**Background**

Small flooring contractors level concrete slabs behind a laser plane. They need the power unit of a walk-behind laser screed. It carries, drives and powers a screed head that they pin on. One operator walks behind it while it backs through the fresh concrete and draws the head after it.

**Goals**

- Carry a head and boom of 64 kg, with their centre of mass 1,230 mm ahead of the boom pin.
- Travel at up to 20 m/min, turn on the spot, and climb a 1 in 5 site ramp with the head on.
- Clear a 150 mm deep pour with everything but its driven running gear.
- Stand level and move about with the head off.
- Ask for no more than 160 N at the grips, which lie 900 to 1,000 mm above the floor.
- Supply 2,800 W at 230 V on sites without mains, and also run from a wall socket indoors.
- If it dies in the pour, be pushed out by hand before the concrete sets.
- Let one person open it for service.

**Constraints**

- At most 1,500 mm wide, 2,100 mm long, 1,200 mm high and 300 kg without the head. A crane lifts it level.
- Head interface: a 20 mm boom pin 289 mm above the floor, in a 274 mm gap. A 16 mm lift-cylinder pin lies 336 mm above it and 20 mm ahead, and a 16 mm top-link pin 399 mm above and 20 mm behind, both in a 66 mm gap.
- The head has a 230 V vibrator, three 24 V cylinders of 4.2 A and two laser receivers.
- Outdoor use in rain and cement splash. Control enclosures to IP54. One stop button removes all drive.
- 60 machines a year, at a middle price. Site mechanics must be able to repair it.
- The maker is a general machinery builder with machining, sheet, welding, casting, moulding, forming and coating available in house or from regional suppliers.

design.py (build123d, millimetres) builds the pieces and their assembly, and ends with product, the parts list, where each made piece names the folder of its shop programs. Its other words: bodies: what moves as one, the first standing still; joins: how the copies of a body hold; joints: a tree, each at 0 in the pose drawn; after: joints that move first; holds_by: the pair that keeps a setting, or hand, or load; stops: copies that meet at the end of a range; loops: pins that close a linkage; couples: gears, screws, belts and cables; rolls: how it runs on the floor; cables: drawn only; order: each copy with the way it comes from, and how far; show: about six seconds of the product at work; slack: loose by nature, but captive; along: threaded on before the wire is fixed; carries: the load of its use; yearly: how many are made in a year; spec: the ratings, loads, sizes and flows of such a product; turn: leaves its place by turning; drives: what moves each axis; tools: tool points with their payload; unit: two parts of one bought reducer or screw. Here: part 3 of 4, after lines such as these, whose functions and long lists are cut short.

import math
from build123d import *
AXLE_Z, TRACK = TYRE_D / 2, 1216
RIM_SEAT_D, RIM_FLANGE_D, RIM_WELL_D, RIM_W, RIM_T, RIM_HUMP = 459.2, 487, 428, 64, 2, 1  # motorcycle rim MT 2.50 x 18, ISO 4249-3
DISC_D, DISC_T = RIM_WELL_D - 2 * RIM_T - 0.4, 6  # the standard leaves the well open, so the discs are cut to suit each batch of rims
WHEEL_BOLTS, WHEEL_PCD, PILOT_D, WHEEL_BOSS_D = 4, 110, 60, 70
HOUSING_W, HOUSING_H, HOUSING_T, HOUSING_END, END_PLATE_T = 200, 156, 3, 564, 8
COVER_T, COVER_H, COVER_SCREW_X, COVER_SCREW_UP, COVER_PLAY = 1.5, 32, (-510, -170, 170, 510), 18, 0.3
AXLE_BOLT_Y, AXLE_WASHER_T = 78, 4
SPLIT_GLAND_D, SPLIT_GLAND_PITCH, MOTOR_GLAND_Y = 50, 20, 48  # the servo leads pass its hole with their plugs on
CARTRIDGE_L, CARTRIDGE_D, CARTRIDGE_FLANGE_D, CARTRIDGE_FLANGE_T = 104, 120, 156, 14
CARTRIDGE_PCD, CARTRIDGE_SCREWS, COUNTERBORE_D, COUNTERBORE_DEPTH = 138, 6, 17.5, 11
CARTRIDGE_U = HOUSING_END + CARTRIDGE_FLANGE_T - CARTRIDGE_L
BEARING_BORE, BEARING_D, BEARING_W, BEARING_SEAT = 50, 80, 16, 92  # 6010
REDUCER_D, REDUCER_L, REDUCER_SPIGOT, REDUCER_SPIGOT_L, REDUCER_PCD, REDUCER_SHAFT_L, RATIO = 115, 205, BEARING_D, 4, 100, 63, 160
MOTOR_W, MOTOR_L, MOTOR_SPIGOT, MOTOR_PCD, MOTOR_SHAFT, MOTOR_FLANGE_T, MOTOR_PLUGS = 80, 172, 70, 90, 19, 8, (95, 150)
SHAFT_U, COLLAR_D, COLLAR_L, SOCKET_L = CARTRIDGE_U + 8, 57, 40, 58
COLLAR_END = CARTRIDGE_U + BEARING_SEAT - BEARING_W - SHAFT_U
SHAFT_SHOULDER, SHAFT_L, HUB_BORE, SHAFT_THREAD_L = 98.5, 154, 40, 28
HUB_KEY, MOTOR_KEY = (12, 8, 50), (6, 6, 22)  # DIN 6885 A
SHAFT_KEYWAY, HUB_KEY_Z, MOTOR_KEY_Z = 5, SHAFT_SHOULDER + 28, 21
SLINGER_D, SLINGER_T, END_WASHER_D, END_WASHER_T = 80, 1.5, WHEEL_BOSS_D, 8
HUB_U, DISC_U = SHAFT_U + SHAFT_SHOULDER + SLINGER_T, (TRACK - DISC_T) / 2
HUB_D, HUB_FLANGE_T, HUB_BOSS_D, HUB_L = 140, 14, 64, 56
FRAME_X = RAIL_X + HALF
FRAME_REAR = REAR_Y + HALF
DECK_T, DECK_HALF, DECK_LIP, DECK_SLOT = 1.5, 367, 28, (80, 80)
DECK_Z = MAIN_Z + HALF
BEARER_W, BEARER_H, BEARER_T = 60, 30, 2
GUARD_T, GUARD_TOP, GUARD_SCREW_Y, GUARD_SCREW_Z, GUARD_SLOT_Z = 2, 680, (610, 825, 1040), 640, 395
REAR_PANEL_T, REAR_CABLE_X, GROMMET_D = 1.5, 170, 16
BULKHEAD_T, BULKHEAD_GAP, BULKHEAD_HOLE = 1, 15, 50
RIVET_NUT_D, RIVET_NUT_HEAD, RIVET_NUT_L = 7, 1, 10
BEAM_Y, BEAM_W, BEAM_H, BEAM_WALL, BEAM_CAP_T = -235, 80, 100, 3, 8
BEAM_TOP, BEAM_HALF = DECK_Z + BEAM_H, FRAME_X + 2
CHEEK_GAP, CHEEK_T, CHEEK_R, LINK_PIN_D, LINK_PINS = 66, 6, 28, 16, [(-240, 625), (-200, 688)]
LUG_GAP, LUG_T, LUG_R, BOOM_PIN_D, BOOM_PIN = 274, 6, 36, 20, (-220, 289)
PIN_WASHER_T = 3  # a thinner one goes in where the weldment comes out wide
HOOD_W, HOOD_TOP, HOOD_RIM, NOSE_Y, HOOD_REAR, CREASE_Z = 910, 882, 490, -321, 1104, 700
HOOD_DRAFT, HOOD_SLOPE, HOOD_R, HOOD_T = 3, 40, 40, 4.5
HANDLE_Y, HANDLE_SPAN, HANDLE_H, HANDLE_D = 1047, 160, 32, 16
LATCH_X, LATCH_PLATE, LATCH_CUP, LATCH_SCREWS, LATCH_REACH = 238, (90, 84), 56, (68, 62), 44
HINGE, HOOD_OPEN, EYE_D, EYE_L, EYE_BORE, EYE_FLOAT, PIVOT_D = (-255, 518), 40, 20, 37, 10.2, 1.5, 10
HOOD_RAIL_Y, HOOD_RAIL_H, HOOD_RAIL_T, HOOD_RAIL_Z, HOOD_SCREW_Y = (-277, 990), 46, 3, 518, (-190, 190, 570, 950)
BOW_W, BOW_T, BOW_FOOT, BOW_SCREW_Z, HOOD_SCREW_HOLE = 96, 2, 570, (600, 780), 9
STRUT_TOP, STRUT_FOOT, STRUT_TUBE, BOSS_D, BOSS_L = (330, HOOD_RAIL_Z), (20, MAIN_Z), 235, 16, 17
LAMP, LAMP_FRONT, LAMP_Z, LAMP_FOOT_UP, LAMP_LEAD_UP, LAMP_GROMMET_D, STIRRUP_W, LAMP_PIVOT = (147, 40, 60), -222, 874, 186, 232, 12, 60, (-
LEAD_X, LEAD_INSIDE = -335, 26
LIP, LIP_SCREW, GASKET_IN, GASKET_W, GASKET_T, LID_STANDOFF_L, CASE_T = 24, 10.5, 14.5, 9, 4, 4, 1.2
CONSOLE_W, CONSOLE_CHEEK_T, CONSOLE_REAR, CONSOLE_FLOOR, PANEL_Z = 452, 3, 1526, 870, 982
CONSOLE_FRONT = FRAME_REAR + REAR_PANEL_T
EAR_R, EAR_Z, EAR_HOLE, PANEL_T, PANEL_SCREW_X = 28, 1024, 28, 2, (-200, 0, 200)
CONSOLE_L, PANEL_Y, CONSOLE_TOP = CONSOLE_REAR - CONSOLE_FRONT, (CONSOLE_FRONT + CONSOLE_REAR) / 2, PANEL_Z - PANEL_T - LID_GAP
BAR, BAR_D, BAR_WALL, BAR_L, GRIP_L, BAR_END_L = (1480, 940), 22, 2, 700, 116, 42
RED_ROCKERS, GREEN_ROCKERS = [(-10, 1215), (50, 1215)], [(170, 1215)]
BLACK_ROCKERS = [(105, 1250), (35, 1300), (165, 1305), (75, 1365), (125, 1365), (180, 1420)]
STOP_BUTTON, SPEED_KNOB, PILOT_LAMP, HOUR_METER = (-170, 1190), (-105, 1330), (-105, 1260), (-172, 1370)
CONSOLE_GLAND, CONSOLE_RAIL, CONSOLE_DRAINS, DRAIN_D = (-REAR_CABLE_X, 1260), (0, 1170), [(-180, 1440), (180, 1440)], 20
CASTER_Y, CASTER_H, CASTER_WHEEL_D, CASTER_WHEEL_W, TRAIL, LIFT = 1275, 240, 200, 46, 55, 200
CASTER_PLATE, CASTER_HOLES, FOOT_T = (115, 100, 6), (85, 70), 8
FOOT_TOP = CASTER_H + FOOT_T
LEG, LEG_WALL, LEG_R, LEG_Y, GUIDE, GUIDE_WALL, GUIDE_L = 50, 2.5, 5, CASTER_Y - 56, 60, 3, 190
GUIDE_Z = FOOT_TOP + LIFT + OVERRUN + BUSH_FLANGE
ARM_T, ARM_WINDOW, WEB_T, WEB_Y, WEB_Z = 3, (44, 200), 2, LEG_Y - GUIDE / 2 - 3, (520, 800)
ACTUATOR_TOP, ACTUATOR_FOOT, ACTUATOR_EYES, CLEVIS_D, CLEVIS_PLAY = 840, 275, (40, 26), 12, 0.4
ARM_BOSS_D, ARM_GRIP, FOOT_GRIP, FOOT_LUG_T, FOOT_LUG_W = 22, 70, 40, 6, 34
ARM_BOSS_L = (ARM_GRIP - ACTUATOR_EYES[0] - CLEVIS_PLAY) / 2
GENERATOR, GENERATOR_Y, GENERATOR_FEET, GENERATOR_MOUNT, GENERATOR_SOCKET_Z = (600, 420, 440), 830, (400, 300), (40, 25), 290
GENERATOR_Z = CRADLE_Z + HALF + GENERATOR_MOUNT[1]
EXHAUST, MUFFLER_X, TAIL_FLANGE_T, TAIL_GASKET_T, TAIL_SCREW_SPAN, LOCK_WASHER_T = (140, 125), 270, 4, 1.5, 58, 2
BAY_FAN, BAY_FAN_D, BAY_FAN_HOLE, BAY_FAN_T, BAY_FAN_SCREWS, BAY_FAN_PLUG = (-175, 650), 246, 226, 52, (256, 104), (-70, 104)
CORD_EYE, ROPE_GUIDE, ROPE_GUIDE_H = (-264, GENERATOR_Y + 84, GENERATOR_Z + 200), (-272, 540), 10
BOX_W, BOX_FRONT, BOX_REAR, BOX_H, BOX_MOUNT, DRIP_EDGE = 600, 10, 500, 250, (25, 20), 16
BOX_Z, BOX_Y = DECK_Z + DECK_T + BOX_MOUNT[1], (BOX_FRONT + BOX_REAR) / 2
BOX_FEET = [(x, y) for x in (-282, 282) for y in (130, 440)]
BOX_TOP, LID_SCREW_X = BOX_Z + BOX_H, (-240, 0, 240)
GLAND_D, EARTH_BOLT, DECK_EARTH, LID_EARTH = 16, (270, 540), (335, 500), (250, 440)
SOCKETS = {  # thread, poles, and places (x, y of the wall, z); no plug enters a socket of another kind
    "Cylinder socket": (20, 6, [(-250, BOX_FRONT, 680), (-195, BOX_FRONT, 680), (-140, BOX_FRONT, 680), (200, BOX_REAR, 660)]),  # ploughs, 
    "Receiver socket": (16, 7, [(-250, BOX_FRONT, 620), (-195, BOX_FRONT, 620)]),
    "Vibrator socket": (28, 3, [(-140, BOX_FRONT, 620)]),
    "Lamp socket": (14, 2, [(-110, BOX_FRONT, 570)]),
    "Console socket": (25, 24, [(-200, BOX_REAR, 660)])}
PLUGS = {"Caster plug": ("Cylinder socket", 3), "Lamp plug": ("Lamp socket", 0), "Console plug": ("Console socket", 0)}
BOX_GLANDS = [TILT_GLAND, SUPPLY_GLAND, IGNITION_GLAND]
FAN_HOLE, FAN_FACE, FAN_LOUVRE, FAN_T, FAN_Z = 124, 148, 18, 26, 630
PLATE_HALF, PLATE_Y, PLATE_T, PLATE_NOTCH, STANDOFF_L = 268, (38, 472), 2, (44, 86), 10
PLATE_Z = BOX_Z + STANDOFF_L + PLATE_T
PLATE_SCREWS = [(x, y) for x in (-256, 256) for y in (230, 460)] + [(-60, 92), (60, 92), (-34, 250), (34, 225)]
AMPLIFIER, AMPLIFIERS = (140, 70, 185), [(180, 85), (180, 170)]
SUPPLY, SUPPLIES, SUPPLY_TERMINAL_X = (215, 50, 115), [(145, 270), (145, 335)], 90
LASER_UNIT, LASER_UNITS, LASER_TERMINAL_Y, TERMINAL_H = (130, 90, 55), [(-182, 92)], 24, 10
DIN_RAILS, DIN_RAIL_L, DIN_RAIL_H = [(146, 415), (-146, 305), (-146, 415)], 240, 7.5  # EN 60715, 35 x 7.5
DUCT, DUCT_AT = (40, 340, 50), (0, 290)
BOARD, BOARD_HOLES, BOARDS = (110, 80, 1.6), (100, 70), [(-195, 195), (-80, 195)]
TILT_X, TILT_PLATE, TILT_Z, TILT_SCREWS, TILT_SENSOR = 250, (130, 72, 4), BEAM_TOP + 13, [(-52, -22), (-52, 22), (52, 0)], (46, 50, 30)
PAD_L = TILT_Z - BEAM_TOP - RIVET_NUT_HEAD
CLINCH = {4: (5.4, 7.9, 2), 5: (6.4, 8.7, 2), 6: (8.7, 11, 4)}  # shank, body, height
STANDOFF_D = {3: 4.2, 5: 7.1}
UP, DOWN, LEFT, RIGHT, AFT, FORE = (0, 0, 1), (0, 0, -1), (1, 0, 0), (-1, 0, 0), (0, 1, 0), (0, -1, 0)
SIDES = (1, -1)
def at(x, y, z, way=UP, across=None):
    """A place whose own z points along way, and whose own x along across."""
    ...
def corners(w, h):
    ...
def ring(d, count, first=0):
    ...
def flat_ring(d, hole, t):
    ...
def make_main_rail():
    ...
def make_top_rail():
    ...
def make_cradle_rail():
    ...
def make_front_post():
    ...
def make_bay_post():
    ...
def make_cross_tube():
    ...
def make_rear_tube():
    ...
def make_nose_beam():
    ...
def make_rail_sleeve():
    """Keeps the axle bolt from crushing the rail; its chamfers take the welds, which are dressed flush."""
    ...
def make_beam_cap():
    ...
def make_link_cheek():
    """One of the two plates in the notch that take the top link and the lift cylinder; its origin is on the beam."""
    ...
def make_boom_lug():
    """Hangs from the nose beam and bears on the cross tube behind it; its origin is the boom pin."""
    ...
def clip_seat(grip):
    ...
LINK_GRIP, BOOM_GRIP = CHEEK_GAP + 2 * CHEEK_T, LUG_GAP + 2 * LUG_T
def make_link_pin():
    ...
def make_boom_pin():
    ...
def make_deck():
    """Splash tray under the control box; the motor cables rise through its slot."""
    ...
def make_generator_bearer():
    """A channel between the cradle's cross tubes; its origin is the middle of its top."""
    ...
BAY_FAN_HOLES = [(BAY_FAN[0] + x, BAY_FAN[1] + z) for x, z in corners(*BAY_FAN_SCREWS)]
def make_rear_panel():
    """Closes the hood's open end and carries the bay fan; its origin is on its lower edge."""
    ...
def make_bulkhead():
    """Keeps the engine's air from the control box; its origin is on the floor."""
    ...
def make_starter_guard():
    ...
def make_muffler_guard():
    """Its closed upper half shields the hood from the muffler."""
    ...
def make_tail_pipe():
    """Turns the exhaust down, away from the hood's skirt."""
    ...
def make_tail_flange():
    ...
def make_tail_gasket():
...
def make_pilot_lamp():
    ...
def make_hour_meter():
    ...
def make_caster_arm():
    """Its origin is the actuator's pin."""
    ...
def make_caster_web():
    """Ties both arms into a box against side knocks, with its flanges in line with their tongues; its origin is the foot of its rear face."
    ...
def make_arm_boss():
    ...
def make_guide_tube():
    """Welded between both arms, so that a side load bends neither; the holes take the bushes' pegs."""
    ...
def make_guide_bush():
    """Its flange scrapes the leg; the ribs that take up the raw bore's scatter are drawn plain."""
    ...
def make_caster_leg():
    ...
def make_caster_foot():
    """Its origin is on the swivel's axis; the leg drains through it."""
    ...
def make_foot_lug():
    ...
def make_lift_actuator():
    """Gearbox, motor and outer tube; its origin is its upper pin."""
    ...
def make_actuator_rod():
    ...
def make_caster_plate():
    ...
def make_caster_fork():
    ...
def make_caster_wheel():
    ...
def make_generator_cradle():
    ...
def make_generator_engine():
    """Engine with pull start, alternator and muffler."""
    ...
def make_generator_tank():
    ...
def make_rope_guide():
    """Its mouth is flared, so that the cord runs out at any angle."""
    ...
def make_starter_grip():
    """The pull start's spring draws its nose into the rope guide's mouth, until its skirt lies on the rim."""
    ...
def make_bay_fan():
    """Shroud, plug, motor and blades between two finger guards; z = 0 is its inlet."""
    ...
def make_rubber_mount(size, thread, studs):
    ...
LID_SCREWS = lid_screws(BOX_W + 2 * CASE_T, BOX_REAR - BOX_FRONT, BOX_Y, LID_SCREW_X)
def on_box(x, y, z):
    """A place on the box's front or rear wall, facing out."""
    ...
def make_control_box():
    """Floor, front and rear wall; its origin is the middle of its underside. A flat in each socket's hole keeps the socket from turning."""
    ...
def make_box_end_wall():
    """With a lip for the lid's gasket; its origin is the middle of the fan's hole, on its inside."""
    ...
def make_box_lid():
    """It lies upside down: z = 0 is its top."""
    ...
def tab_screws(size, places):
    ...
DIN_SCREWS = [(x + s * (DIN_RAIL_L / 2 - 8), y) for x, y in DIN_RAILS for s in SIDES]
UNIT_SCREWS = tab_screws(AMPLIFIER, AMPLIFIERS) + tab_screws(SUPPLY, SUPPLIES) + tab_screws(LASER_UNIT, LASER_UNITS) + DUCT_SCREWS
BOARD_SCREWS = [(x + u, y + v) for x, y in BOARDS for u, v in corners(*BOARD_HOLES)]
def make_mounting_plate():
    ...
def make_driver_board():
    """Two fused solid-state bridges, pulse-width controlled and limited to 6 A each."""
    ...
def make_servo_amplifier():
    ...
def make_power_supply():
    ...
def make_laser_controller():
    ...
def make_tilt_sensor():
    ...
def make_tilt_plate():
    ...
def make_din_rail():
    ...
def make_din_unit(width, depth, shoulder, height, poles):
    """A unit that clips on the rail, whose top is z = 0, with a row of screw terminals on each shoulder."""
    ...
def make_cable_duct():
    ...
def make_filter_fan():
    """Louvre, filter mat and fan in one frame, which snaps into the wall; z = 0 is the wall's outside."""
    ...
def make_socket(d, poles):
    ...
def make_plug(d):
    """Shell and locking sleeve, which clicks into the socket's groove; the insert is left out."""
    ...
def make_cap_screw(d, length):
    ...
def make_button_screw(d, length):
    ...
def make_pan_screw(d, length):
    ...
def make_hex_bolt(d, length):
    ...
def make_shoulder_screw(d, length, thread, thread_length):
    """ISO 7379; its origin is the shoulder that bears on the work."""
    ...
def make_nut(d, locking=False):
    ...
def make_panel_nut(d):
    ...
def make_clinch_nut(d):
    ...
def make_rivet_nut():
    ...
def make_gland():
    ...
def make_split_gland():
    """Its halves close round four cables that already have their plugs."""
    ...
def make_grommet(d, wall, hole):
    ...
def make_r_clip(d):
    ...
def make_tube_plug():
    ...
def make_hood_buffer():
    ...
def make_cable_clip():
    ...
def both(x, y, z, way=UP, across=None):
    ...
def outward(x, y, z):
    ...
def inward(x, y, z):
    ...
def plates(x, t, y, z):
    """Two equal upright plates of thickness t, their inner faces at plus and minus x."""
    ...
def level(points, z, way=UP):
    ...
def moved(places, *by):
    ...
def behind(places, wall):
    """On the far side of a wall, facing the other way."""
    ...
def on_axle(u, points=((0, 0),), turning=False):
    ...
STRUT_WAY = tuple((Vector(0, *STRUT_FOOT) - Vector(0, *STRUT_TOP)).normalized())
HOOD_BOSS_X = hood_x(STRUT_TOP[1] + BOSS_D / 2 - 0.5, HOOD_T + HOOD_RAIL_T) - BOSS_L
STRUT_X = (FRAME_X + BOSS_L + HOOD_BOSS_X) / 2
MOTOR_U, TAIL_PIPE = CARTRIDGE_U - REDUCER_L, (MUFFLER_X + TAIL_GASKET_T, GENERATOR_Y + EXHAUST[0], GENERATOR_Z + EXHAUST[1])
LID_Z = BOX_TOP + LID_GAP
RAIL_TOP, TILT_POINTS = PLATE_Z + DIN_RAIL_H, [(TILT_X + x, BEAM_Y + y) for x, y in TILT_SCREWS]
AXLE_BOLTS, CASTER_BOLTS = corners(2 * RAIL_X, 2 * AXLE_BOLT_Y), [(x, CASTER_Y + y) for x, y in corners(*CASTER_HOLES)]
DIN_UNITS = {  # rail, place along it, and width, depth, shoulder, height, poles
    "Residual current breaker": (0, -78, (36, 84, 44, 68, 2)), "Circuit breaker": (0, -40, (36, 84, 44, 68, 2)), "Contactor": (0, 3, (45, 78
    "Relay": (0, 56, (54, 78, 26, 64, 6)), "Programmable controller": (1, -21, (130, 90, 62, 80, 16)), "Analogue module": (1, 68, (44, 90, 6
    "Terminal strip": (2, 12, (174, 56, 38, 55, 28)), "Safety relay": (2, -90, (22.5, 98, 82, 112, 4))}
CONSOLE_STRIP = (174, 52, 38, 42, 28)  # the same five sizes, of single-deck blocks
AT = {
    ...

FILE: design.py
    "Cartridge screw": on_axle(CARTRIDGE_U + CARTRIDGE_L, ring(CARTRIDGE_PCD, CARTRIDGE_SCREWS)),
    "Reducer screw": on_axle(CARTRIDGE_U + CARTRIDGE_L - COUNTERBORE_DEPTH, ring(REDUCER_PCD, 4, 45)),
    "Inboard bearing outer": on_axle(SHAFT_U + COLLAR_END - COLLAR_L - BEARING_W),
    "Outboard bearing outer": on_axle(SHAFT_U + COLLAR_END),
    "Bearing spacer": on_axle(CARTRIDGE_U + REDUCER_SPIGOT_L + 0.15),
    "Shaft seal": on_axle(CARTRIDGE_U + SEAL_Z),
    "Reducer": on_axle(CARTRIDGE_U),
    "Reducer output": on_axle(CARTRIDGE_U, turning=True),
    "Servo motor": on_axle(MOTOR_U),
    "Motor key": on_axle(MOTOR_U + MOTOR_KEY_Z, [(MOTOR_SHAFT / 2 - 3.5, 0)]),
    "Motor screw": behind(on_axle(MOTOR_U, ring(MOTOR_PCD, 4, 45)), MOTOR_FLANGE_T),
    "Half shaft": on_axle(SHAFT_U, turning=True),
    "Slinger": on_axle(SHAFT_U + SHAFT_SHOULDER),
    "Hub key": on_axle(SHAFT_U + HUB_KEY_Z, [(HUB_BORE / 2 - SHAFT_KEYWAY, 0)], True),
    "Hub": on_axle(HUB_U, turning=True),
    "End washer": on_axle(HUB_U + HUB_L),
    "End bolt, thread lock": on_axle(HUB_U + HUB_L + END_WASHER_T),
    "Wheel disc": on_axle(DISC_U, turning=True),
    "Wheel boss": on_axle(DISC_U),
    "Wheel washer": on_axle(DISC_U + DISC_T, ring(WHEEL_PCD, WHEEL_BOLTS, 45), True),
    "Rim": on_axle(TRACK / 2, turning=True),
    "Tyre": on_axle(TRACK / 2),
    "Tyre valve": [place * Rot(0, -90, 0) for place in on_axle(TRACK / 2, [(RIM_WELL_D / 2, 0)], True)],

    "Hood": [Pos(0, 0, 0)],
    "Hood rail": [on_skirt(s, 0, HOOD_RAIL_Z, HOOD_T + HOOD_RAIL_T) for s in SIDES],
    "Hood bow": [Pos(0, HANDLE_Y, HOOD_TOP - HOOD_T)],
    "Hood washer": [on_skirt(*screw) for screw in RAIL_SCREWS + BOW_SCREWS],
    "Bow nut": behind([on_skirt(*screw) for screw in BOW_SCREWS] + level(LATCH_HOLES, HOOD_TOP), HOOD_T + BOW_T),
    "Hood rail nut": behind([on_skirt(*screw) for screw in RAIL_SCREWS], HOOD_T + HOOD_RAIL_T),
    "Hinge eye": outward(BEAM_HALF + BEAM_CAP_T + EYE_FLOAT, *HINGE),
    "Hinge screw": outward(BEAM_HALF + BEAM_CAP_T, *HINGE),
    "Strut boss": outward(FRAME_X, *STRUT_FOOT) + outward(HOOD_BOSS_X, *STRUT_TOP),
    "Strut screw": outward(FRAME_X + BOSS_L, *STRUT_FOOT) + inward(HOOD_BOSS_X, *STRUT_TOP),
    "Locking spring tube": both(STRUT_X, *STRUT_TOP, STRUT_WAY)[:1],
    "Gas spring tube": both(STRUT_X, *STRUT_TOP, STRUT_WAY)[1:],
    "Hood handle": [Pos(0, HANDLE_Y, HOOD_TOP)],
    "Handle screw": level(HANDLE_HOLES, HOOD_TOP - HOOD_T - BOW_T, DOWN),
    "Latch housing": [Pos(LATCH_X, HANDLE_Y, HOOD_TOP)],
    "Latch screw": level(LATCH_HOLES, HOOD_TOP + 4),
    "Lamp housing": [Pos(0, LAMP_FRONT, LAMP_Z)],
    "Lamp stirrup": [on_slope(LAMP_FOOT_UP)],
    "Stirrup bolt": [on_slope(LAMP_FOOT_UP, -3)],
    "Stirrup washer": behind([on_slope(LAMP_FOOT_UP)], HOOD_T),
    "Stirrup nut": behind([on_slope(LAMP_FOOT_UP)], HOOD_T + 2),
    "Lamp bolt": outward(STIRRUP_W / 2, *LAMP_PIVOT)[:1],
    "Lamp nut": outward(STIRRUP_W / 2, *LAMP_PIVOT)[1:],
    "Lamp grommet": [on_slope(LAMP_LEAD_UP)],
    "Lead holder": behind([on_slope(LAMP_LEAD_UP) * Pos(LEAD_X / 2, 0, 0), on_slope(LAMP_LEAD_UP / 2) * Pos(LEAD_X, 0, 0) * Rot(0, 0, 90)], HOOD_T),

    "Console cheek": plates(CONSOLE_W / 2, CONSOLE_CHEEK_T, CONSOLE_FRONT, CONSOLE_FLOOR),
    "Console tray": [Pos(0, CONSOLE_FRONT, CONSOLE_FLOOR)],
    "Console ledge": [at(s * (CONSOLE_W / 2 - LIP_SCREW), PANEL_Y, CONSOLE_TOP - CASE_T, UP, (s, 0, 0)) for s in SIDES],
    "Panel standoff": level(PANEL_SCREWS, CONSOLE_TOP - CASE_T),
    "Console gasket": [at(0, PANEL_Y, PANEL_Z - PANEL_T, DOWN)],
    "Console panel": [Pos(0, PANEL_Y, PANEL_Z - PANEL_T)],
    "Panel screw": level(PANEL_SCREWS, PANEL_Z),
    "Handlebar": [at(-BAR_L / 2, *BAR, LEFT)],
    "Grip": outward(BAR_L / 2 - GRIP_L, *BAR),
    "Bar end": outward(BAR_L / 2, *BAR),
    "Red rocker switch": level(RED_ROCKERS, PANEL_Z),
    "Green rocker switch": level(GREEN_ROCKERS, PANEL_Z),
    "Black rocker switch": level(BLACK_ROCKERS, PANEL_Z),
    "Emergency stop button": level([STOP_BUTTON], PANEL_Z),
    "Speed knob": level([SPEED_KNOB], PANEL_Z),
    "Pilot lamp": level([PILOT_LAMP], PANEL_Z),
    "Hour meter": level([HOUR_METER], PANEL_Z),
    "Button nut": level([STOP_BUTTON, SPEED_KNOB, PILOT_LAMP], PANEL_Z - PANEL_T, DOWN),
    "Console gland": level([CONSOLE_GLAND], CONSOLE_FLOOR, DOWN),
    "Drain plug": level(CONSOLE_DRAINS, CONSOLE_FLOOR, DOWN),
    "Console rail": level([CONSOLE_RAIL], CONSOLE_FLOOR + CASE_T),
    "Console rail nut": level(CONSOLE_RAIL_SCREWS, CONSOLE_FLOOR, DOWN),
    "Console rail screw": level(CONSOLE_RAIL_SCREWS, CONSOLE_FLOOR + CASE_T + 1),
    "Console terminal strip": level([CONSOLE_RAIL], CONSOLE_FLOOR + CASE_T + DIN_RAIL_H),

    "Caster arm": plates(GUIDE / 2, ARM_T, CASTER_Y, ACTUATOR_TOP),
    "Caster web": [Pos(0, WEB_Y, WEB_Z[0])],
    "Arm boss": outward(ARM_GRIP / 2 - ARM_BOSS_L, CASTER_Y, ACTUATOR_TOP),
    "Guide tube": [Pos(0, LEG_Y, GUIDE_Z)],
    "Guide bush": [at(0, LEG_Y, GUIDE_Z, DOWN), at(0, LEG_Y, GUIDE_Z + GUIDE_L)],
    "Caster leg": [Pos(0, LEG_Y, FOOT_TOP)],
    "Caster foot": [Pos(0, CASTER_Y, CASTER_H)],
    "Foot lug": plates(FOOT_GRIP / 2 - FOOT_LUG_T, FOOT_LUG_T, CASTER_Y, ACTUATOR_FOOT),
    "Lift actuator": [Pos(0, CASTER_Y, ACTUATOR_TOP)],
    "Actuator bolt": [at(-ARM_GRIP / 2, CASTER_Y, ACTUATOR_TOP, LEFT)],
    "Foot bolt": [at(-FOOT_GRIP / 2, CASTER_Y, ACTUATOR_FOOT, LEFT)],
    "Caster plate": [Pos(0, CASTER_Y, CASTER_H)],
    "Caster wheel": [at(0, CASTER_Y + TRAIL, CASTER_WHEEL_D / 2, LEFT)],
    "Caster bolt": level(CASTER_BOLTS, CASTER_H - CASTER_PLATE[2], DOWN),
    "Caster nut": level(CASTER_BOLTS, FOOT_TOP),

    "Generator cradle": [Pos(0, GENERATOR_Y, GENERATOR_Z)],
    "Generator mount": level([(x, GENERATOR_Y + y) for x, y in corners(*GENERATOR_FEET)], GENERATOR_Z - GENERATOR_MOUNT[1]),
    "Tail flange": [at(*TAIL_PIPE, LEFT)],
    "Tail pipe washer": [at(*TAIL_PIPE, LEFT) * Pos(x, y, TAIL_FLANGE_T) for x, y in ring(TAIL_SCREW_SPAN, 2)],
    "Bay fan": [at(BAY_FAN[0], FRAME_REAR, BAY_FAN[1], FORE)],
    "Bay fan screw": [at(x, CONSOLE_FRONT, z, AFT) for x, z in BAY_FAN_HOLES],
    "Rope guide": [at(ROPE_GUIDE[0], CONSOLE_FRONT, ROPE_GUIDE[1], AFT)],

    "Control box": [Pos(0, BOX_Y, BOX_Z)],
    "Box end wall": [at(s * BOX_W / 2, BOX_Y, FAN_Z, (s, 0, 0), (0, s, 0)) for s in SIDES],
    "Lid standoff": level(LID_SCREWS, BOX_TOP - CASE_T),
    "Lid gasket": [at(0, BOX_Y, LID_Z, DOWN)],
    "Box lid": [at(0, BOX_Y, LID_Z + CASE_T, DOWN)],
    "Lid screw": level(LID_SCREWS, LID_Z + CASE_T),
    "Box mount": level(BOX_FEET, BOX_Z - BOX_MOUNT[1]),
    "Box foot nut": level(BOX_FEET, BOX_Z + CASE_T),
    "Plate standoff": level(PLATE_SCREWS, BOX_Z),
    "Mounting plate": [Pos(0, BOX_Y, PLATE_Z - PLATE_T)],
    "Plate screw": level(PLATE_SCREWS, PLATE_Z),
    "Servo amplifier": level(AMPLIFIERS, PLATE_Z),
    "Power supply": level(SUPPLIES[:1], PLATE_Z),
    "Cylinder supply": level(SUPPLIES[1:], PLATE_Z),
    "Laser controller": level(LASER_UNITS, PLATE_Z),
    "Cable duct": level([DUCT_AT], PLATE_Z),
    "Plate nut": level(UNIT_SCREWS + DIN_SCREWS, PLATE_Z - PLATE_T, DOWN),
    "Unit screw": level(UNIT_SCREWS, PLATE_Z + 2),
    "Mounting rail": level(DIN_RAILS, PLATE_Z),
    "Rail screw": level(DIN_SCREWS, PLATE_Z + 1),
    **{name: [Pos(DIN_RAILS[rail][0] + x, DIN_RAILS[rail][1], RAIL_TOP)] for name, (rail, x, _) in DIN_UNITS.items()},
    "Board standoff": level(BOARD_SCREWS, PLATE_Z - PLATE_T),
    "Driver board": level(BOARDS, PLATE_Z - PLATE_T + STANDOFF_L),
    "Board screw": level(BOARD_SCREWS, PLATE_Z - PLATE_T + STANDOFF_L + BOARD[2]),
    **{name: [on_box(*place) for place in places] for name, (_, _, places) in SOCKETS.items()},
    "Box gland": [on_box(*place) for place in BOX_GLANDS],
    "Earth bolt": [at(EARTH_BOLT[0], BOX_REAR - CASE_T, EARTH_BOLT[1], FORE), at(*DECK_EARTH, DECK_Z, DOWN), at(*LID_EARTH, LID_Z, DOWN)],
    "Earth nut": [at(EARTH_BOLT[0], BOX_REAR, EARTH_BOLT[1], AFT), at(*DECK_EARTH, DECK_Z + DECK_T), at(*LID_EARTH, LID_Z + CASE_T)],
    "Tilt screw": level(TILT_POINTS, TILT_Z + TILT_PLATE[2]),
    "Levelling pad": level(TILT_POINTS, BEAM_TOP + RIVET_NUT_HEAD),
    "Tilt plate": [Pos(TILT_X, BEAM_Y, TILT_Z)],
    "Tilt sensor": [Pos(TILT_X, BEAM_Y, TILT_Z + TILT_PLATE[2])],
    "Sensor screw": level(tab_screws(TILT_SENSOR, [(TILT_X, BEAM_Y)]), TILT_Z + TILT_PLATE[2] + 2),
}
SHARED = {"Inboard bearing inner": "Inboard bearing outer", "Outboard bearing inner": "Outboard bearing outer", "Reducer input": "Reducer",
          "Servo rotor": "Servo motor", "Gas spring rod": "Gas spring tube", "Latch cam": "Latch housing", "Lamp reflector": "Lamp housing",
          "Lamp lens": "Lamp housing", "Actuator rod": "Lift actuator", "Caster fork": "Caster plate", "Generator engine": "Generator cradle",
          "Generator tank": "Generator cradle", "Tail pipe": "Tail flange", "Bar end sleeve": "Bar end", "Locking spring rod": "Locking spring tube"}
AT |= {name: AT[other] for name, other in SHARED.items()}
AT |= {
    "Link pin washer": behind(AT["Link pin"], LINK_GRIP),
    "Boom pin washer": behind(AT["Boom pin"], BOOM_GRIP),
    "Link pin clip": moved(AT["Link pin"], 0, 0, clip_seat(LINK_GRIP)),
    "Boom pin clip": moved(AT["Boom pin"], 0, 0, clip_seat(BOOM_GRIP)),
    "Actuator nut": behind(AT["Actuator bolt"] + AT["Foot bolt"], 0),
    "Rivet nut": moved(AT["Guard screw"], 0, 0, -GUARD_T - RIVET_NUT_HEAD)
    + moved(AT["Hood buffer"] + AT["Cable clip"] + AT["Levelling pad"], 0, 0, -RIVET_NUT_HEAD),
    "Clip screw": moved(AT["Cable clip"], 0, 0, 1.5),
    "Axle cover nut": behind(AT["Axle cover screw"], HOUSING_T + COVER_PLAY + COVER_T),
    "Wheel bolt, thread lock": moved(AT["Wheel washer"], 0, 0, 2.5),
    "Hood screw": moved(AT["Hood washer"], 0, 0, 2),
    "Console gland nut": behind(AT["Console gland"], CASE_T),
    "Drain plug nut": behind(AT["Drain plug"], CASE_T),
    "Split gland nut": behind(AT["Split gland"][:1], HOUSING_T) + behind(AT["Split gland"][1:], CASE_T),
    "Rope guide nut": behind(AT["Rope guide"], REAR_PANEL_T),
    "Starter grip": moved(AT["Rope guide"], 0, 0, ROPE_GUIDE_H),
    "Tail gasket": moved(AT["Tail flange"], 0, 0, -TAIL_GASKET_T),
    "Tail pipe screw": moved(AT["Tail pipe washer"], 0, 0, LOCK_WASHER_T),
    "Generator nut": behind(AT["Generator mount"], BEARER_T),
    "Box mount nut": behind(AT["Box mount"], DECK_T),
    "Outlet fan": moved(AT["Box end wall"][:1], 0, 0, CASE_T),
    "Inlet fan": moved(AT["Box end wall"][1:], 0, 0, CASE_T),
    **{name + " nut": behind(AT[name], CASE_T) for name in SOCKETS},
    **{name: [AT[kind][k]] for name, (kind, k) in PLUGS.items()},
    "Box gland nut": behind(AT["Box gland"], CASE_T),
}


def placed(name, piece):
    return [place * piece for place in AT[name]]


if __name__ == "__main__":
    gland, gland_nut = make_gland(), make_panel_nut(GLAND_D)
    button_m5, short_m5, pan_m4 = make_button_screw(5, 12), make_button_screw(5, 8), make_pan_screw(4, 6)
    lock_m6, lock_m8, lock_m10 = (make_nut(d, True) for d in (6, 8, 10))
    clinch_m4, clinch_m5, clinch_m6 = (make_clinch_nut(d) for d in CLINCH)
    inner_ring, outer_ring, rocker, din_rail = make_bearing_inner(), make_bearing_outer(), make_rocker_switch(), make_din_rail()
    din_units = {name: make_din_unit(*size) for name, (_, _, size) in DIN_UNITS.items()}
    sockets = {name: (make_socket(d, poles), make_panel_nut(d)) for name, (d, poles, _) in SOCKETS.items()}
    plugs = {name: make_plug(SOCKETS[kind][0]) for name, (kind, _) in PLUGS.items()}
    filter_fan, power_supply, spring_tube = make_filter_fan(), make_power_supply(), make_gas_spring_tube()
    lid_standoff = flat_ring(STANDOFF_D[5], 5, LID_STANDOFF_L)
    assembly = Compound(children=[
        *placed("Hood", make_hood()),  # Hood
        *placed("Tyre", make_tyre()),  # Tyre
        *placed("Rim", make_rim()),  # Rim
        *placed("Tyre valve", make_tyre_valve()),  # Tyre valve
        *placed("Wheel disc", make_wheel_disc()),  # Wheel disc
        *placed("Wheel boss", make_wheel_boss()),  # Wheel boss
        *placed("Wheel washer", flat_ring(24, 13, 2.5)),  # Wheel washer
        *placed("Wheel bolt, thread lock", make_hex_bolt(12, 20)),  # Wheel bolt, thread lock
        *placed("Cradle rail", make_cradle_rail()),  # Cradle rail
        *placed("Main rail", make_main_rail()),  # Main rail
        *placed("Top rail", make_top_rail()),  # Top rail
        *placed("Bay post", make_bay_post()),  # Bay post
        *placed("Front post", make_front_post()),  # Front post
        *placed("Cross tube", make_cross_tube()),  # Cross tube
        *placed("Rear tube", make_rear_tube()),  # Rear tube
        *placed("Nose beam", make_nose_beam()),  # Nose beam
        *placed("Beam cap", make_beam_cap()),  # Beam cap
        *placed("Rail sleeve", make_rail_sleeve()),  # Rail sleeve
        *placed("Link cheek", make_link_cheek()),  # Link cheek
        *placed("Boom lug", make_boom_lug()),  # Boom lug
        *placed("Link pin", make_link_pin()),  # Link pin
        *placed("Link pin washer", flat_ring(30, 17, PIN_WASHER_T)),  # Link pin washer
        *placed("Link pin clip", make_r_clip(LINK_PIN_D)),  # Link pin clip
        *placed("Boom pin", make_boom_pin()),  # Boom pin
        *placed("Boom pin washer", flat_ring(37, 21, PIN_WASHER_T)),  # Boom pin washer
        *placed("Boom pin clip", make_r_clip(BOOM_PIN_D)),  # Boom pin clip
        *placed("Deck", make_deck()),  # Deck
        *placed("Generator bearer", make_generator_bearer()),  # Generator bearer
        *placed("Rear panel", make_rear_panel()),  # Rear panel
        *placed("Bulkhead", make_bulkhead()),  # Bulkhead
        *placed("Bulkhead grommet", make_grommet(BULKHEAD_HOLE, BULKHEAD_T, 38)),  # Bulkhead grommet
        *placed("Muffler guard", make_muffler_guard()),  # Muffler guard
        *placed("Starter guard", make_starter_guard()),  # Starter guard
        *placed("Rivet nut", make_rivet_nut()),  # Rivet nut
        *placed("Guard screw", button_m5),  # Guard screw
        *placed("Tube plug", make_tube_plug()),  # Tube plug
        *placed("Hood buffer", make_hood_buffer()),  # Hood buffer
        *placed("Cable clip", make_cable_clip()),  # Cable clip
        *placed("Clip screw", button_m5),  # Clip screw
        *placed("Panel grommet", make_grommet(GROMMET_D, REAR_PANEL_T, 10.5)),  # Panel grommet
        *placed("Axle housing", make_axle_housing()),  # Axle housing
        *placed("Axle end plate", make_axle_end_plate()),  # Axle end plate

        *placed("Axle cover", make_axle_cover()),  # Axle cover
        *placed("Axle cover seal", make_axle_cover_seal()),  # Axle cover seal
        *placed("Axle cover screw", make_hex_bolt(6, 10)),  # Axle cover screw
        *placed("Axle cover nut", clinch_m6),  # Axle cover nut
        *placed("Axle bolt", make_hex_bolt(10, 65)),  # Axle bolt
        *placed("Axle washer", flat_ring(25, 10.5, AXLE_WASHER_T)),  # Axle washer
        *placed("Axle nut", lock_m10),  # Axle nut
        *placed("Split gland", make_split_gland()),  # Split gland
        *placed("Split gland nut", make_panel_nut(SPLIT_GLAND_D)),  # Split gland nut
        *placed("Bearing cartridge", make_bearing_cartridge()),  # Bearing cartridge
        *placed("Cartridge screw", make_cap_screw(8, 25)),  # Cartridge screw
        *placed("Reducer screw", make_cap_screw(10, 110)),  # Reducer screw
        *placed("Inboard bearing inner", inner_ring),  # Inboard bearing inner
        *placed("Inboard bearing outer", outer_ring),  # Inboard bearing outer
        *placed("Outboard bearing inner", inner_ring),  # Outboard bearing inner
        *placed("Outboard bearing outer", outer_ring),  # Outboard bearing outer
        *placed("Bearing spacer", make_bearing_spacer()),  # Bearing spacer
        *placed("Shaft seal", make_shaft_seal()),  # Shaft seal
        *placed("Reducer", make_reducer()),  # Reducer
        *placed("Reducer output", make_reducer_output()),  # Reducer output
        *placed("Reducer input", make_reducer_input()),  # Reducer input
        *placed("Servo motor", make_servo_motor()),  # Servo motor
        *placed("Servo rotor", make_servo_rotor()),  # Servo rotor
        *placed("Motor key", make_key(MOTOR_KEY)),  # Motor key
        *placed("Motor screw", make_cap_screw(6, 20)),  # Motor screw
        *placed("Half shaft", make_half_shaft()),  # Half shaft
        *placed("Slinger", make_slinger()),  # Slinger
        *placed("Hub key", make_key(HUB_KEY)),  # Hub key
        *placed("Hub", make_hub()),  # Hub
        *placed("End washer", make_end_washer()),  # End washer
        *placed("End bolt, thread lock", make_hex_bolt(12, 30)),  # End bolt, thread lock
        *placed("Hood rail", make_hood_rail()),  # Hood rail
        *placed("Hood rail nut", clinch_m5),  # Hood rail nut
        *placed("Hood bow", make_hood_bow()),  # Hood bow
        *placed("Hood washer", flat_ring(15, 5.3, 2)),  # Hood washer
        *placed("Hood screw", button_m5),  # Hood screw
        *placed("Bow nut", clinch_m5),  # Bow nut
        *placed("Hinge eye", make_hinge_eye()),  # Hinge eye
        *placed("Hinge screw", make_shoulder_screw(PIVOT_D, EYE_L + 2 * EYE_FLOAT, 8, 13)),  # Hinge screw
        *placed("Strut boss", make_strut_boss()),  # Strut boss
        *placed("Strut screw", make_shoulder_screw(8, 12, 6, 11)),  # Strut screw
        *placed("Locking spring tube", spring_tube),  # Locking spring tube
        *placed("Locking spring rod", make_gas_spring_rod(locking=True)),  # Locking spring rod
        *placed("Gas spring tube", spring_tube),  # Gas spring tube
        *placed("Gas spring rod", make_gas_spring_rod()),  # Gas spring rod
        *placed("Hood handle", make_hood_handle()),  # Hood handle
        *placed("Handle screw", make_cap_screw(6, 16)),  # Handle screw
        *placed("Latch housing", make_latch_housing()),  # Latch housing
        *placed("Latch cam", make_latch_cam()),  # Latch cam
        *placed("Latch screw", make_button_screw(5, 16)),  # Latch screw
        *placed("Lamp housing", make_lamp_housing()),  # Lamp housing
        *placed("Lamp reflector", make_lamp_reflector()),  # Lamp reflector
        *placed("Lamp lens", make_lamp_lens()),  # Lamp lens
        *placed("Lamp stirrup", make_lamp_stirrup()),  # Lamp stirrup
        *placed("Stirrup bolt", make_hex_bolt(8, 20)),  # Stirrup bolt
        *placed("Stirrup washer", flat_ring(24, 8.4, 2)),  # Stirrup washer
        *placed("Stirrup nut", lock_m8),  # Stirrup nut
        *placed("Lamp bolt", make_cap_screw(6, 70)),  # Lamp bolt
        *placed("Lamp nut", lock_m6),  # Lamp nut
        *placed("Lamp grommet", make_grommet(LAMP_GROMMET_D, HOOD_T, 6.5)),  # Lamp grommet
        *placed("Lead holder", make_lead_holder()),  # Lead holder
        *placed("Console cheek", make_console_cheek()),  # Console cheek
        *placed("Console tray", make_console_tray()),  # Console tray
        *placed("Console ledge", make_console_ledge()),  # Console ledge
        *placed("Console panel", make_console_panel()),  # Console panel
        *placed("Panel screw", short_m5),  # Panel screw
        *placed("Panel standoff", lid_standoff),  # Panel standoff
        *placed("Console gasket", make_gasket(CONSOLE_W, CONSOLE_L)),  # Console gasket
        *placed("Handlebar", make_handlebar()),  # Handlebar
        *placed("Grip", make_grip()),  # Grip
        *placed("Bar end", make_bar_end()),  # Bar end
        *placed("Bar end sleeve", make_bar_end_sleeve()),  # Bar end sleeve
        *placed("Red rocker switch", rocker),  # Red rocker switch
        *placed("Green rocker switch", rocker),  # Green rocker switch
        *placed("Black rocker switch", rocker),  # Black rocker switch
        *placed("Emergency stop button", make_stop_button()),  # Emergency stop button
        *placed("Speed knob", make_speed_knob()),  # Speed knob
        *placed("Pilot lamp", make_pilot_lamp()),  # Pilot lamp
        *placed("Hour meter", make_hour_meter()),  # Hour meter
        *placed("Button nut", make_panel_nut(22)),  # Button nut
        *placed("Console gland", gland),  # Console gland
        *placed("Console gland nut", gland_nut),  # Console gland nut
        *placed("Drain plug", make_drain_plug()),  # Drain plug
        *placed("Drain plug nut", make_panel_nut(DRAIN_D)),  # Drain plug nut
        *placed("Console rail", din_rail),  # Console rail
        *placed("Console rail nut", clinch_m4),  # Console rail nut
        *placed("Console rail screw", pan_m4),  # Console rail screw
        *placed("Console terminal strip", make_din_unit(*CONSOLE_STRIP)),  # Console terminal strip
        *placed("Caster arm", make_caster_arm()),  # Caster arm
        *placed("Caster web", make_caster_web()),  # Caster web
        *placed("Arm boss", make_arm_boss()),  # Arm boss
        *placed("Guide tube", make_guide_tube()),  # Guide tube
        *placed("Guide bush", make_guide_bush()),  # Guide bush
        *placed("Caster leg", make_caster_leg()),  # Caster leg
        *placed("Caster foot", make_caster_foot()),  # Caster foot
        *placed("Foot lug", make_foot_lug()),  # Foot lug
        *placed("Lift actuator", make_lift_actuator()),  # Lift actuator
        *placed("Actuator rod", make_actuator_rod()),  # Actuator rod
        *placed("Actuator bolt", make_shoulder_screw(CLEVIS_D, ARM_GRIP, 10, 16)),  # Actuator bolt
        *placed("Foot bolt", make_shoulder_screw(CLEVIS_D, FOOT_GRIP, 10, 16)),  # Foot bolt
        *placed("Actuator nut", lock_m10),  # Actuator nut
        *placed("Caster plate", make_caster_plate()),  # Caster plate
        *placed("Caster fork", make_caster_fork()),  # Caster fork
        *placed("Caster wheel", make_caster_wheel()),  # Caster wheel
        *placed("Caster bolt", make_hex_bolt(10, 30)),  # Caster bolt
        *placed("Caster nut", lock_m10),  # Caster nut
        *placed("Generator cradle", make_generator_cradle()),  # Generator cradle
        *placed("Generator engine", make_generator_engine()),  # Generator engine
        *placed("Generator tank", make_generator_tank()),  # Generator tank
        *placed("Generator mount", make_rubber_mount(GENERATOR_MOUNT, 8, (16, 16))),  # Generator mount
        *placed("Generator nut", lock_m8),  # Generator nut
        *placed("Tail gasket", make_tail_gasket()),  # Tail gasket
        *placed("Tail flange", make_tail_flange()),  # Tail flange
        *placed("Tail pipe", make_tail_pipe()),  # Tail pipe
        *placed("Tail pipe washer", flat_ring(10.8, 6.5, LOCK_WASHER_T)),  # Tail pipe washer
        *placed("Tail pipe screw", make_cap_screw(6, 16)),  # Tail pipe screw
        *placed("Bay fan", make_bay_fan()),  # Bay fan
        *placed("Bay fan screw", button_m5),  # Bay fan screw
        *placed("Rope guide", make_rope_guide()),  # Rope guide
        *placed("Rope guide nut", gland_nut),  # Rope guide nut
        *placed("Starter grip", make_starter_grip()),  # Starter grip
        *placed("Control box", make_control_box()),  # Control box
        *placed("Box end wall", make_box_end_wall()),  # Box end wall
        *placed("Box lid", make_box_lid()),  # Box lid
        *placed("Lid screw", short_m5),  # Lid screw
        *placed("Lid standoff", lid_standoff),  # Lid standoff
        *placed("Lid gasket", make_gasket(BOX_W + 2 * CASE_T, BOX_REAR - BOX_FRONT)),  # Lid gasket
        *placed("Box mount", make_rubber_mount(BOX_MOUNT, 6, (12, 8))),  # Box mount
        *placed("Box mount nut", lock_m6),  # Box mount nut
        *placed("Box foot nut", clinch_m6),  # Box foot nut
        *placed("Plate standoff", flat_ring(STANDOFF_D[5], 5, STANDOFF_L)),  # Plate standoff
        *placed("Mounting plate", make_mounting_plate()),  # Mounting plate
        *placed("Plate nut", clinch_m4),  # Plate nut
        *placed("Plate screw", short_m5),  # Plate screw
        *placed("Servo amplifier", make_servo_amplifier()),  # Servo amplifier
        *placed("Power supply", power_supply),  # Power supply
        *placed("Cylinder supply", power_supply),  # Cylinder supply
        *placed("Laser controller", make_laser_controller()),  # Laser controller
        *placed("Cable duct", make_cable_duct()),  # Cable duct
        *placed("Unit screw", pan_m4),  # Unit screw
        *placed("Mounting rail", din_rail),  # Mounting rail
        *placed("Rail screw", pan_m4),  # Rail screw
        *placed("Residual current breaker", din_units["Residual current breaker"]),  # Residual current breaker
        *placed("Circuit breaker", din_units["Circuit breaker"]),  # Circuit breaker
        *placed("Contactor", din_units["Contactor"]),  # Contactor
        *placed("Relay", din_units["Relay"]),  # Relay
        *placed("Programmable controller", din_units["Programmable controller"]),  # Programmable controller
        *placed("Analogue module", din_units["Analogue module"]),  # Analogue module
        *placed("Terminal strip", din_units["Terminal strip"]),  # Terminal strip
        *placed("Safety relay", din_units["Safety relay"]),  # Safety relay
        *placed("Board standoff", flat_ring(STANDOFF_D[3], 3, STANDOFF_L)),  # Board standoff
        *placed("Driver board", make_driver_board()),  # Driver board
        *placed("Board screw", make_pan_screw(3, 6)),  # Board screw
        *placed("Inlet fan", filter_fan),  # Inlet fan
        *placed("Outlet fan", filter_fan),  # Outlet fan
        *placed("Cylinder socket", sockets["Cylinder socket"][0]),  # Cylinder socket
        *placed("Cylinder socket nut", sockets["Cylinder socket"][1]),  # Cylinder socket nut
        *placed("Receiver socket", sockets["Receiver socket"][0]),  # Receiver socket
        *placed("Receiver socket nut", sockets["Receiver socket"][1]),  # Receiver socket nut
        *placed("Vibrator socket", sockets["Vibrator socket"][0]),  # Vibrator socket
        *placed("Vibrator socket nut", sockets["Vibrator socket"][1]),  # Vibrator socket nut
        *placed("Lamp socket", sockets["Lamp socket"][0]),  # Lamp socket
        *placed("Lamp socket nut", sockets["Lamp socket"][1]),  # Lamp socket nut
        *placed("Console socket", sockets["Console socket"][0]),  # Console socket
        *placed("Console socket nut", sockets["Console socket"][1]),  # Console socket nut
        *placed("Caster plug", plugs["Caster plug"]),  # Caster plug
        *placed("Lamp plug", plugs["Lamp plug"]),  # Lamp plug
        *placed("Console plug", plugs["Console plug"]),  # Console plug
        *placed("Box gland", gland),  # Box gland
        *placed("Box gland nut", gland_nut),  # Box gland nut
        *placed("Earth bolt", make_hex_bolt(6, 16)),  # Earth bolt
        *placed("Earth nut", lock_m6),  # Earth nut
        *placed("Tilt screw", make_cap_screw(5, 25)),  # Tilt screw
        *placed("Levelling pad", flat_ring(12, 5.5, PAD_L + 0.4)),  # Levelling pad
        *placed("Tilt plate", make_tilt_plate()),  # Tilt plate
        *placed("Tilt sensor", make_tilt_sensor()),  # Tilt sensor
        *placed("Sensor screw", pan_m4),  # Sensor screw
    ])

# ---------------------------------------------------------------- the product

BOTH = (0, 1)


def copies(*names, side=None):
    """The names of all copies of these pieces, or of the first or second half of them."""
    found = []
    for name in names:
        count = len(AT[name])
        numbers = range(count) if side is None else range(side * count // 2, (side + 1) * count // 2)
        found += [f"{name}-{k + 1}" for k in numbers]
    return found


def place_of(copy):
    name, _, number = copy.rpartition("-")
    return AT[name][int(number) - 1]


def put(which, travel, way=1):
    """Steps for all copies of a piece or for a list of copies. way: a direction, or 1 or -1 along each copy's own z."""
    ways = {}
    for copy in copies(which) if isinstance(which, str) else which:
        direction = way if isinstance(way, tuple) else tuple(round(way * v, 5) + 0 for v in place_of(copy).z_axis.direction)
        ways.setdefault(direction, []).append(copy)
    return [{"put": names, "from": direction, "travel": travel} for direction, names in ways.items()]


def lowered(which, travel, sideways=0):
    """Steps for copies that are lowered into the open box, and then go on along their own z."""
    aside = lambda copy: [(0, math.copysign(sideways, BOX_Y - place_of(copy).position.Y), 0)] if sideways else []
    return [{"put": [copy], "path": [tuple(travel * v for v in step["from"]), *aside(copy), (0, 0, BOX_H + 40)]}
            for copy in (copies(which) if isinstance(which, str) else which) for step in put([copy], travel)]


def brought(which, *path):
    """Steps for copies that need several straight moves, given from their place outward."""
    return [{"put": [copy], "path": list(path)} for copy in copies(which)]


def first(*names):
    return [{"put": list(names)}]


def group(name, way, travel, *steps_aside):
    return [{"group": name, "steps": sum(steps_aside, [])}, {"put": ["@" + name], "from": way, "travel": travel}]


def joined(how, which, *others):
    """Each copy of which is joined to the others."""
    return [[copy, other, how] for copy in (copies(which) if which in AT else [which]) for other in others]


def paired(how, which, other):
    """Copy by copy; the other piece's copies are used again if they are fewer."""
    return [[copy, copies(other)[k % len(AT[other])], how] for k, copy in enumerate(copies(which))]


def made(material, finish):
    return {"material": material, "finish": finish}


def bought(name, finish, material, grams, *threads, **more):
    return {"bought": name, "finish": finish, "material": material, "grams": grams, **({"threads": list(threads)} if threads else {}), **more}


PITCH = {4: 0.7, 5: 0.8, 6: 1, 8: 1.25, 10: 1.5, 12: 1.75, **dict.fromkeys([14, 16, 20, 22, 25, 28, 50], 1.5)}


def thread(d, start, end, male=False):
    return {"male": male, "d": d, "pitch": PITCH[d], "from": start, "to": end}


def tapped(d, points, z0, z1):
    return [thread(d, (x, y, z0), (x, y, z1)) for x, y in points]


def male(d, z0, z1):
    return thread(d, (0, 0, z0), (0, 0, z1), True)


SLATE, ZINC, BLACK, GREY = "#26343f paint", "zinc steel", "black plastic", "#b9bcbf plastic"
STEEL, SHEET = "mild steel S235", "steel DC01"
MADE = {
    **dict.fromkeys(["Cradle rail", "Main rail", "Top rail", "Bay post", "Front post", "Cross tube", "Rear tube", "Nose beam", "Beam cap", "Rail sleeve",
                     "Link cheek", "Boom lug", "Strut boss", "Axle housing", "Axle end plate", "Wheel boss", "Hood rail", "Hinge eye", "Console cheek",
                     "Handlebar", "Caster arm", "Caster web", "Arm boss", "Guide tube"], made(STEEL, SLATE)),
    **dict.fromkeys(["Deck", "Generator bearer", "Rear panel", "Bulkhead", "Axle cover", "Hood bow", "Console tray", "Console ledge", "Control box",
                     "Box end wall", "Box lid"], made(SHEET, SLATE)),
    **dict.fromkeys(["Muffler guard", "Starter guard"], made("aluminium 5052-H32", SLATE)),
    **dict.fromkeys(["End washer", "Caster leg", "Caster foot", "Foot lug", "Tilt plate"], made(STEEL, ZINC)),
    "Wheel disc": made("structural steel S355", SLATE),
    **dict.fromkeys(["Link pin", "Boom pin", "Hub"], made("steel C45", ZINC)),
    **dict.fromkeys(["Slinger", "Tail pipe", "Tail flange"], made("stainless steel 304", "stainless steel")),
    "Half shaft": made("alloy steel 42CrMo4", "blackened steel"),
    "Bearing cartridge": made("aluminium 6061-T6", SLATE),
    "Bearing spacer": made(STEEL, "blackened steel"),
    "Hood": made("ASA", "#f1f0f4 plastic"),
    "Console panel": made("aluminium 5052-H32", "#b4b7b8 paint"),
    "Mounting plate": made("galvanised steel DX51D", ZINC),
    "Driver board": made("FR4", "#1d6b3a plastic"),
}
# Every screw without a lock nut or a lock washer has thread lock: a nylon patch where it passes the hood or a fan, which liquids would craze.
STANDARD = {
    "ISO7380 M5x8": ["Panel screw", "Lid screw", "Plate screw"],
    "ISO7380 M5x12": ["Guard screw", "Clip screw", "Hood screw", "Bay fan screw"],
    "ISO7380 M5x16": ["Latch screw"],
    "ISO7045 M3x6": ["Board screw"],
    "ISO7045 M4x6": ["Unit screw", "Rail screw", "Sensor screw", "Console rail screw"],
    "ISO4762 M5x25": ["Tilt screw"],
    "ISO4762 M6x16": ["Handle screw", "Tail pipe screw"],
    "ISO4762 M6x20": ["Motor screw"],
    "ISO4762 M6x70": ["Lamp bolt"],
    "ISO4762 M8x25": ["Cartridge screw"],
    "ISO4762 M10x110": ["Reducer screw"],
    "ISO4017 M6x10": ["Axle cover screw"],
    "ISO4017 M6x16": ["Earth bolt"],
    "ISO4017 M8x20": ["Stirrup bolt"],
    "ISO4017 M10x30": ["Caster bolt"],
    "ISO4017 M10x65": ["Axle bolt"],
    "ISO4017 M12x20": ["Wheel bolt, thread lock"],
    "ISO4017 M12x30": ["End bolt, thread lock"],
    "ISO7040 M6": ["Lamp nut", "Box mount nut", "Earth nut"],
    "ISO7040 M8": ["Stirrup nut", "Generator nut"],
    "ISO7040 M10": ["Axle nut", "Caster nut", "Actuator nut"],
    "ISO7089 M12": ["Wheel washer"],
    "ISO7089 M16": ["Link pin washer"],
    "ISO7089 M20": ["Boom pin washer"],
    "CLINCH M4": ["Console rail nut", "Plate nut"],
    "CLINCH M5": ["Hood rail nut", "Bow nut"],
    "CLINCH M6": ["Axle cover nut", "Box foot nut"],
    "STANDOFF M3x10": ["Board standoff"],
    "STANDOFF M5x4": ["Lid standoff", "Panel standoff"],
    "STANDOFF M5x10": ["Plate standoff"],
}
BEARING = "deep groove ball bearing 6010-2RS, 50 x 80 x 16"
REDUCER = "planetary reducer, frame 120, three stages, 160:1, 310 N m rated, 620 N m peak, splined shaft"
MOTOR = "AC servo motor 750 W 230 V 3000 rpm, 2.39 N m, 7.2 N m peak, with brake 24 V 2.4 N m and 17-bit encoder, IP65"
ACTUATOR = "linear actuator 24 V 100 W, 2500 N, 200 stroke, 10 mm/s, self-locking screw, end switches and potentiometer, IP66"
CASTER, GAS_SPRING = "swivel caster, 200 polyurethane wheel, 300 kg", "gas spring 8/18, 500 long, 250 N"
LOCKING_SPRING, FILTER_FAN = GAS_SPRING + ", locks when fully out", "snap-in filter fan for a 124 hole, 24 V 6 W, 55 m3/h, IP54, sealed frame"
FOAM, SOCKET_RATINGS = "self-adhesive closed-cell EPDM foam strip", {"Vibrator socket": "mains 250 V 16 A with leading earth", "Cylinder socket": "50 V 10 A"}
LATCH, BAR_END = "flush quarter-turn compression latch, grip adjustable from 60 to 80", "handlebar end with expanding rubber sleeve, for 22 tube"
GENERATOR_SET, WORK_LAMP = "petrol generator 230 V 2800 W, 12 V 8.3 A outlet, pull start, 15 l tank", "work lamp, LED 24 V 30 W, IP67"
ROCKER, TERMINALS = "sealed rocker switch 24 V 15 A, snap-in", "terminal strip, 28 blocks of 4 mm2, 32 A"
BOUGHT = {
    "Tyre": bought("knobbed tubeless tyre 26 x 4-18", "#3b3a38 rubber", "rubber NR", 4800),
    "Rim": bought("steel rim MT 2.50 x 18, without spoke holes", SLATE, STEEL, 2600),  # bought bare, and coated with its disc
    "Tyre valve": bought("snap-in tyre valve TR413", "black rubber", "rubber EPDM", 9),
    **dict.fromkeys(["Inboard bearing inner", "Outboard bearing inner"], bought(BEARING, "steel", "bearing steel 100Cr6", 80)),
    **dict.fromkeys(["Inboard bearing outer", "Outboard bearing outer"], bought(BEARING, "steel", "bearing steel 100Cr6", 180)),
    "Shaft seal": bought("double-lip shaft seal DIN 3760 AS 48 x 72 x 8", "black rubber", "rubber NBR", 25),
    "Reducer": bought(REDUCER, "#3c3f44 paint", "steel", 7800, *tapped(10, ring(REDUCER_PCD, 4, 45), 0, -22),
                      *tapped(6, ring(MOTOR_PCD, 4, 45), -REDUCER_L, 16 - REDUCER_L)),
    "Reducer output": bought(REDUCER, "steel", "steel", 2000),
    "Reducer input": bought(REDUCER, "steel", "steel", 400),
    "Servo motor": bought(MOTOR, "black paint", "aluminium", 3000),
    "Servo rotor": bought(MOTOR, "steel", "steel", 900),
    "Motor key": bought("parallel key DIN 6885 A 6 x 6 x 22", "steel", "steel C45", 6),
    "Hub key": bought("parallel key DIN 6885 A 12 x 8 x 50", "steel", "steel C45", 36),
    **dict.fromkeys(["Console gland", "Box gland"], bought("cable gland M16 x 1.5, for 5 to 10", GREY, "PA6", 9, male(GLAND_D, 0, -8))),
    **dict.fromkeys(["Console gland nut", "Box gland nut", "Rope guide nut"], bought("gland lock nut M16 x 1.5", GREY, "PA6", 2, *tapped(GLAND_D, [(0, 0)], 0, 4))),
    "Split gland": bought("split cable gland M50 x 1.5, inserts for two 8 and two 6, IP66", BLACK, "PC", 60, male(SPLIT_GLAND_D, 0, -12)),
    "Split gland nut": bought("gland lock nut M50 x 1.5", BLACK, "PA6", 8, *tapped(SPLIT_GLAND_D, [(0, 0)], 0, 4)),
    "Drain plug": bought("breather drain plug M20 x 1.5, with seal ring, IP66", BLACK, "PA6", 10, male(DRAIN_D, 0, -8)),
    "Drain plug nut": bought("gland lock nut M20 x 1.5", BLACK, "PA6", 3, *tapped(DRAIN_D, [(0, 0)], 0, 4)),
    **{name: bought(f"keyed circular panel socket M{d}, {poles} poles, {SOCKET_RATINGS.get(name, '50 V 3 A')}, IP67 also when open", "nickel", "zinc", 2 * d,
                    male(d, 0, -12)) for name, (d, poles, _) in SOCKETS.items()},
    **{name + " nut": bought(f"socket nut M{d} x 1.5", "nickel", "brass", d // 3, *tapped(d, [(0, 0)], 0, 4)) for name, (d, _, _) in SOCKETS.items()},
    **{name: bought(f"keyed circular push-lock plug, size {d}, {poles} poles, IP67", BLACK, "PA6", 2 * d)
       for name, (kind, _) in PLUGS.items() for d, poles, _ in [SOCKETS[kind]]},
    **dict.fromkeys(["Lid gasket", "Console gasket"], bought(FOAM + " 9 x 4", "black rubber", "foam", 10)),
    "Axle cover seal": bought(FOAM + " 10 x 6", "black rubber", "foam", 2),
    "Rivet nut": bought("knurled blind rivet nut M5, flat head", ZINC, "steel", 1.6, *tapped(5, [(0, 0)], RIVET_NUT_HEAD, -RIVET_NUT_L)),
    "Tube plug": bought("ribbed tube plug 40 x 40", BLACK, "LDPE", 9),
    "Hood buffer": bought("adjustable rubber buffer 25 across, M5 stud with thread lock", "black rubber", "rubber NR", 18, male(5, 0, -10)),
    "Cable clip": bought("cable clip for 10", BLACK, "PA6", 3),
    "Panel grommet": bought("rubber grommet for a 16 hole in a 1.5 wall", "black rubber", "rubber EPDM", 2),
    "Bulkhead grommet": bought("rubber grommet for a 50 hole in a 1 wall", "black rubber", "rubber EPDM", 8),
    "Lamp grommet": bought("rubber grommet for a 12 hole in a 4.5 wall", "black rubber", "rubber EPDM", 1),
    "Lead holder": bought("bonded cable stand-off, base 25 x 25", BLACK, "ABS", 4),
    "Link pin clip": bought("R-clip 2.5 for a 16 pin", ZINC, "spring steel", 5, flexible=True),
    "Boom pin clip": bought("R-clip 2.5 for a 20 pin", ZINC, "spring steel", 6, flexible=True),
    "Axle washer": bought("thick washer DIN 7349, 10.5 x 25 x 4", ZINC, "steel", 13),
    "Hood washer": bought("thick washer DIN 7349, 5.3 x 15 x 2", ZINC, "steel", 2.4),
    "Tail pipe washer": bought("wedge-locking washer pair DIN 25201, 6.5 x 10.8 x 2", "stainless steel", "stainless steel 316", 1),
    "Tail gasket": bought("exhaust gasket, graphite on steel, holes 58 apart", "steel", "steel", 9),
    "Rope guide": bought("flared rope guide M16 x 1.5, bore 9", "stainless steel", "stainless steel 304", 35, male(GLAND_D, 0, -10)),
    "Starter grip": bought("pull start grip", BLACK, "PA6", 35),
    "Bay fan": bought("axial fan 225, 12 V 80 W, 1000 m3/h, IP68, with two finger guards and brass inserts M5", BLACK, "PA6-GF30", 1100,
                      *tapped(5, corners(*BAY_FAN_SCREWS), 0, 12)),
    "Guide bush": bought("telescope bush for square tubes 60 x 3 and 50, with snap pegs and scraper", "white plastic", "acetal (POM)", 26),
    "Actuator bolt": bought("shoulder screw ISO 7379, 12 x 70, M10", ZINC, "steel", 85, male(10, 0, -16)),
    "Foot bolt": bought("shoulder screw ISO 7379, 12 x 40, M10", ZINC, "steel", 58, male(10, 0, -16)),
    "Stirrup washer": bought("large washer ISO 7093, 8.4 x 24", ZINC, "steel", 6),
    "Hinge screw": bought("shoulder screw ISO 7379, 10 x 40, M8, with thread lock", ZINC, "steel", 39, male(8, 0, -13)),
    "Strut screw": bought("shoulder screw ISO 7379, 8 x 12, M6, with thread lock", ZINC, "steel", 12, male(6, 0, -11)),
    "Gas spring tube": bought(GAS_SPRING, "black paint", "steel", 170),
    "Gas spring rod": bought(GAS_SPRING, "chrome", "steel", 120),
    "Locking spring tube": bought(LOCKING_SPRING, "black paint", "steel", 170),
    "Locking spring rod": bought(LOCKING_SPRING, "chrome", "steel", 240),
    "Hood handle": bought("pull handle, 160 centres, brass inserts M6", BLACK, "PA6-GF30", 70, *tapped(6, [(x, 0) for x, _ in HANDLE_HOLES], 0, 14)),
    "Latch housing": bought(LATCH, "black paint", "zinc", 240),
    "Latch cam": bought(LATCH, "chrome", "steel", 80),
    "Lamp housing": bought(WORK_LAMP, "black paint", "aluminium A380", 430),
    "Lamp reflector": bought(WORK_LAMP, "#d9d9d6 plastic", "PC", 50),
    "Lamp lens": bought(WORK_LAMP, "clear", "PC", 16),
    "Lamp stirrup": bought("lamp stirrup, 60 wide", "black paint", "stainless steel 304", 70),
    "Grip": bought("handlebar grip 22 x 116", "black rubber", "rubber EPDM", 55),
    "Bar end": bought(BAR_END, "#24557f paint", "aluminium", 70),
    "Bar end sleeve": bought(BAR_END, "black rubber", "rubber EPDM", 5),
    "Red rocker switch": bought(ROCKER + ", red", "#b3202f plastic", "PA6", 30),
    "Green rocker switch": bought(ROCKER + ", green, springs back to off", "#1d7a4d plastic", "PA6", 30),
    "Black rocker switch": bought(ROCKER + ", black, springs back to off", BLACK, "PA6", 30),
    "Emergency stop button": bought("latching emergency stop button 22, mushroom 40, two NC contacts 24 V 6 A", "#d01f35 plastic", "PA6", 60, male(22, 0, -14)),
    "Speed knob": bought("panel potentiometer 22, 5 k, with knob", "aluminium", "aluminium", 45, male(22, 0, -14)),
    "Pilot lamp": bought("pilot lamp 22, LED 24 V 0.5 W", "#1d7a4d plastic", "PC", 20, male(22, 0, -14)),
    "Button nut": bought("ring nut M22 x 1.5", BLACK, "PA6", 2, *tapped(22, [(0, 0)], 0, 4)),
    "Hour meter": bought("voltage and hour meter 52, 24 V 0.5 W, snap-in", BLACK, "ABS", 60),
    "Lift actuator": bought(ACTUATOR, "aluminium", "aluminium", 2300),
    "Actuator rod": bought(ACTUATOR, "stainless steel", "stainless steel 304", 500),
    "Caster plate": bought(CASTER, ZINC, "steel", 750),
    "Caster fork": bought(CASTER, ZINC, "steel", 1150),
    "Caster wheel": bought(CASTER, "#8a2f24 plastic", "TPU", 1500),
    "Generator cradle": bought(GENERATOR_SET, "black paint", "steel", 7000, *tapped(8, corners(*GENERATOR_FEET), 0, 25)),
    "Generator engine": bought(GENERATOR_SET, "aluminium", "aluminium", 31500,
                               *[thread(6, (MUFFLER_X, EXHAUST[0] + x, EXHAUST[1]), (MUFFLER_X - 16, EXHAUST[0] + x, EXHAUST[1]))
                                 for x, _ in ring(TAIL_SCREW_SPAN, 2)]),
    "Generator tank": bought(GENERATOR_SET, "#a3171c paint", "steel", 3500),
    "Generator mount": bought("rubber mount 40 x 25, two M8 studs", "black rubber", "rubber NR", 75, male(8, 0, -16),
                              male(8, GENERATOR_MOUNT[1], GENERATOR_MOUNT[1] + 16)),
    "Box mount": bought("rubber mount 25 x 20, two M6 studs", "black rubber", "rubber NR", 28, male(6, 0, -12), male(6, BOX_MOUNT[1], BOX_MOUNT[1] + 8)),
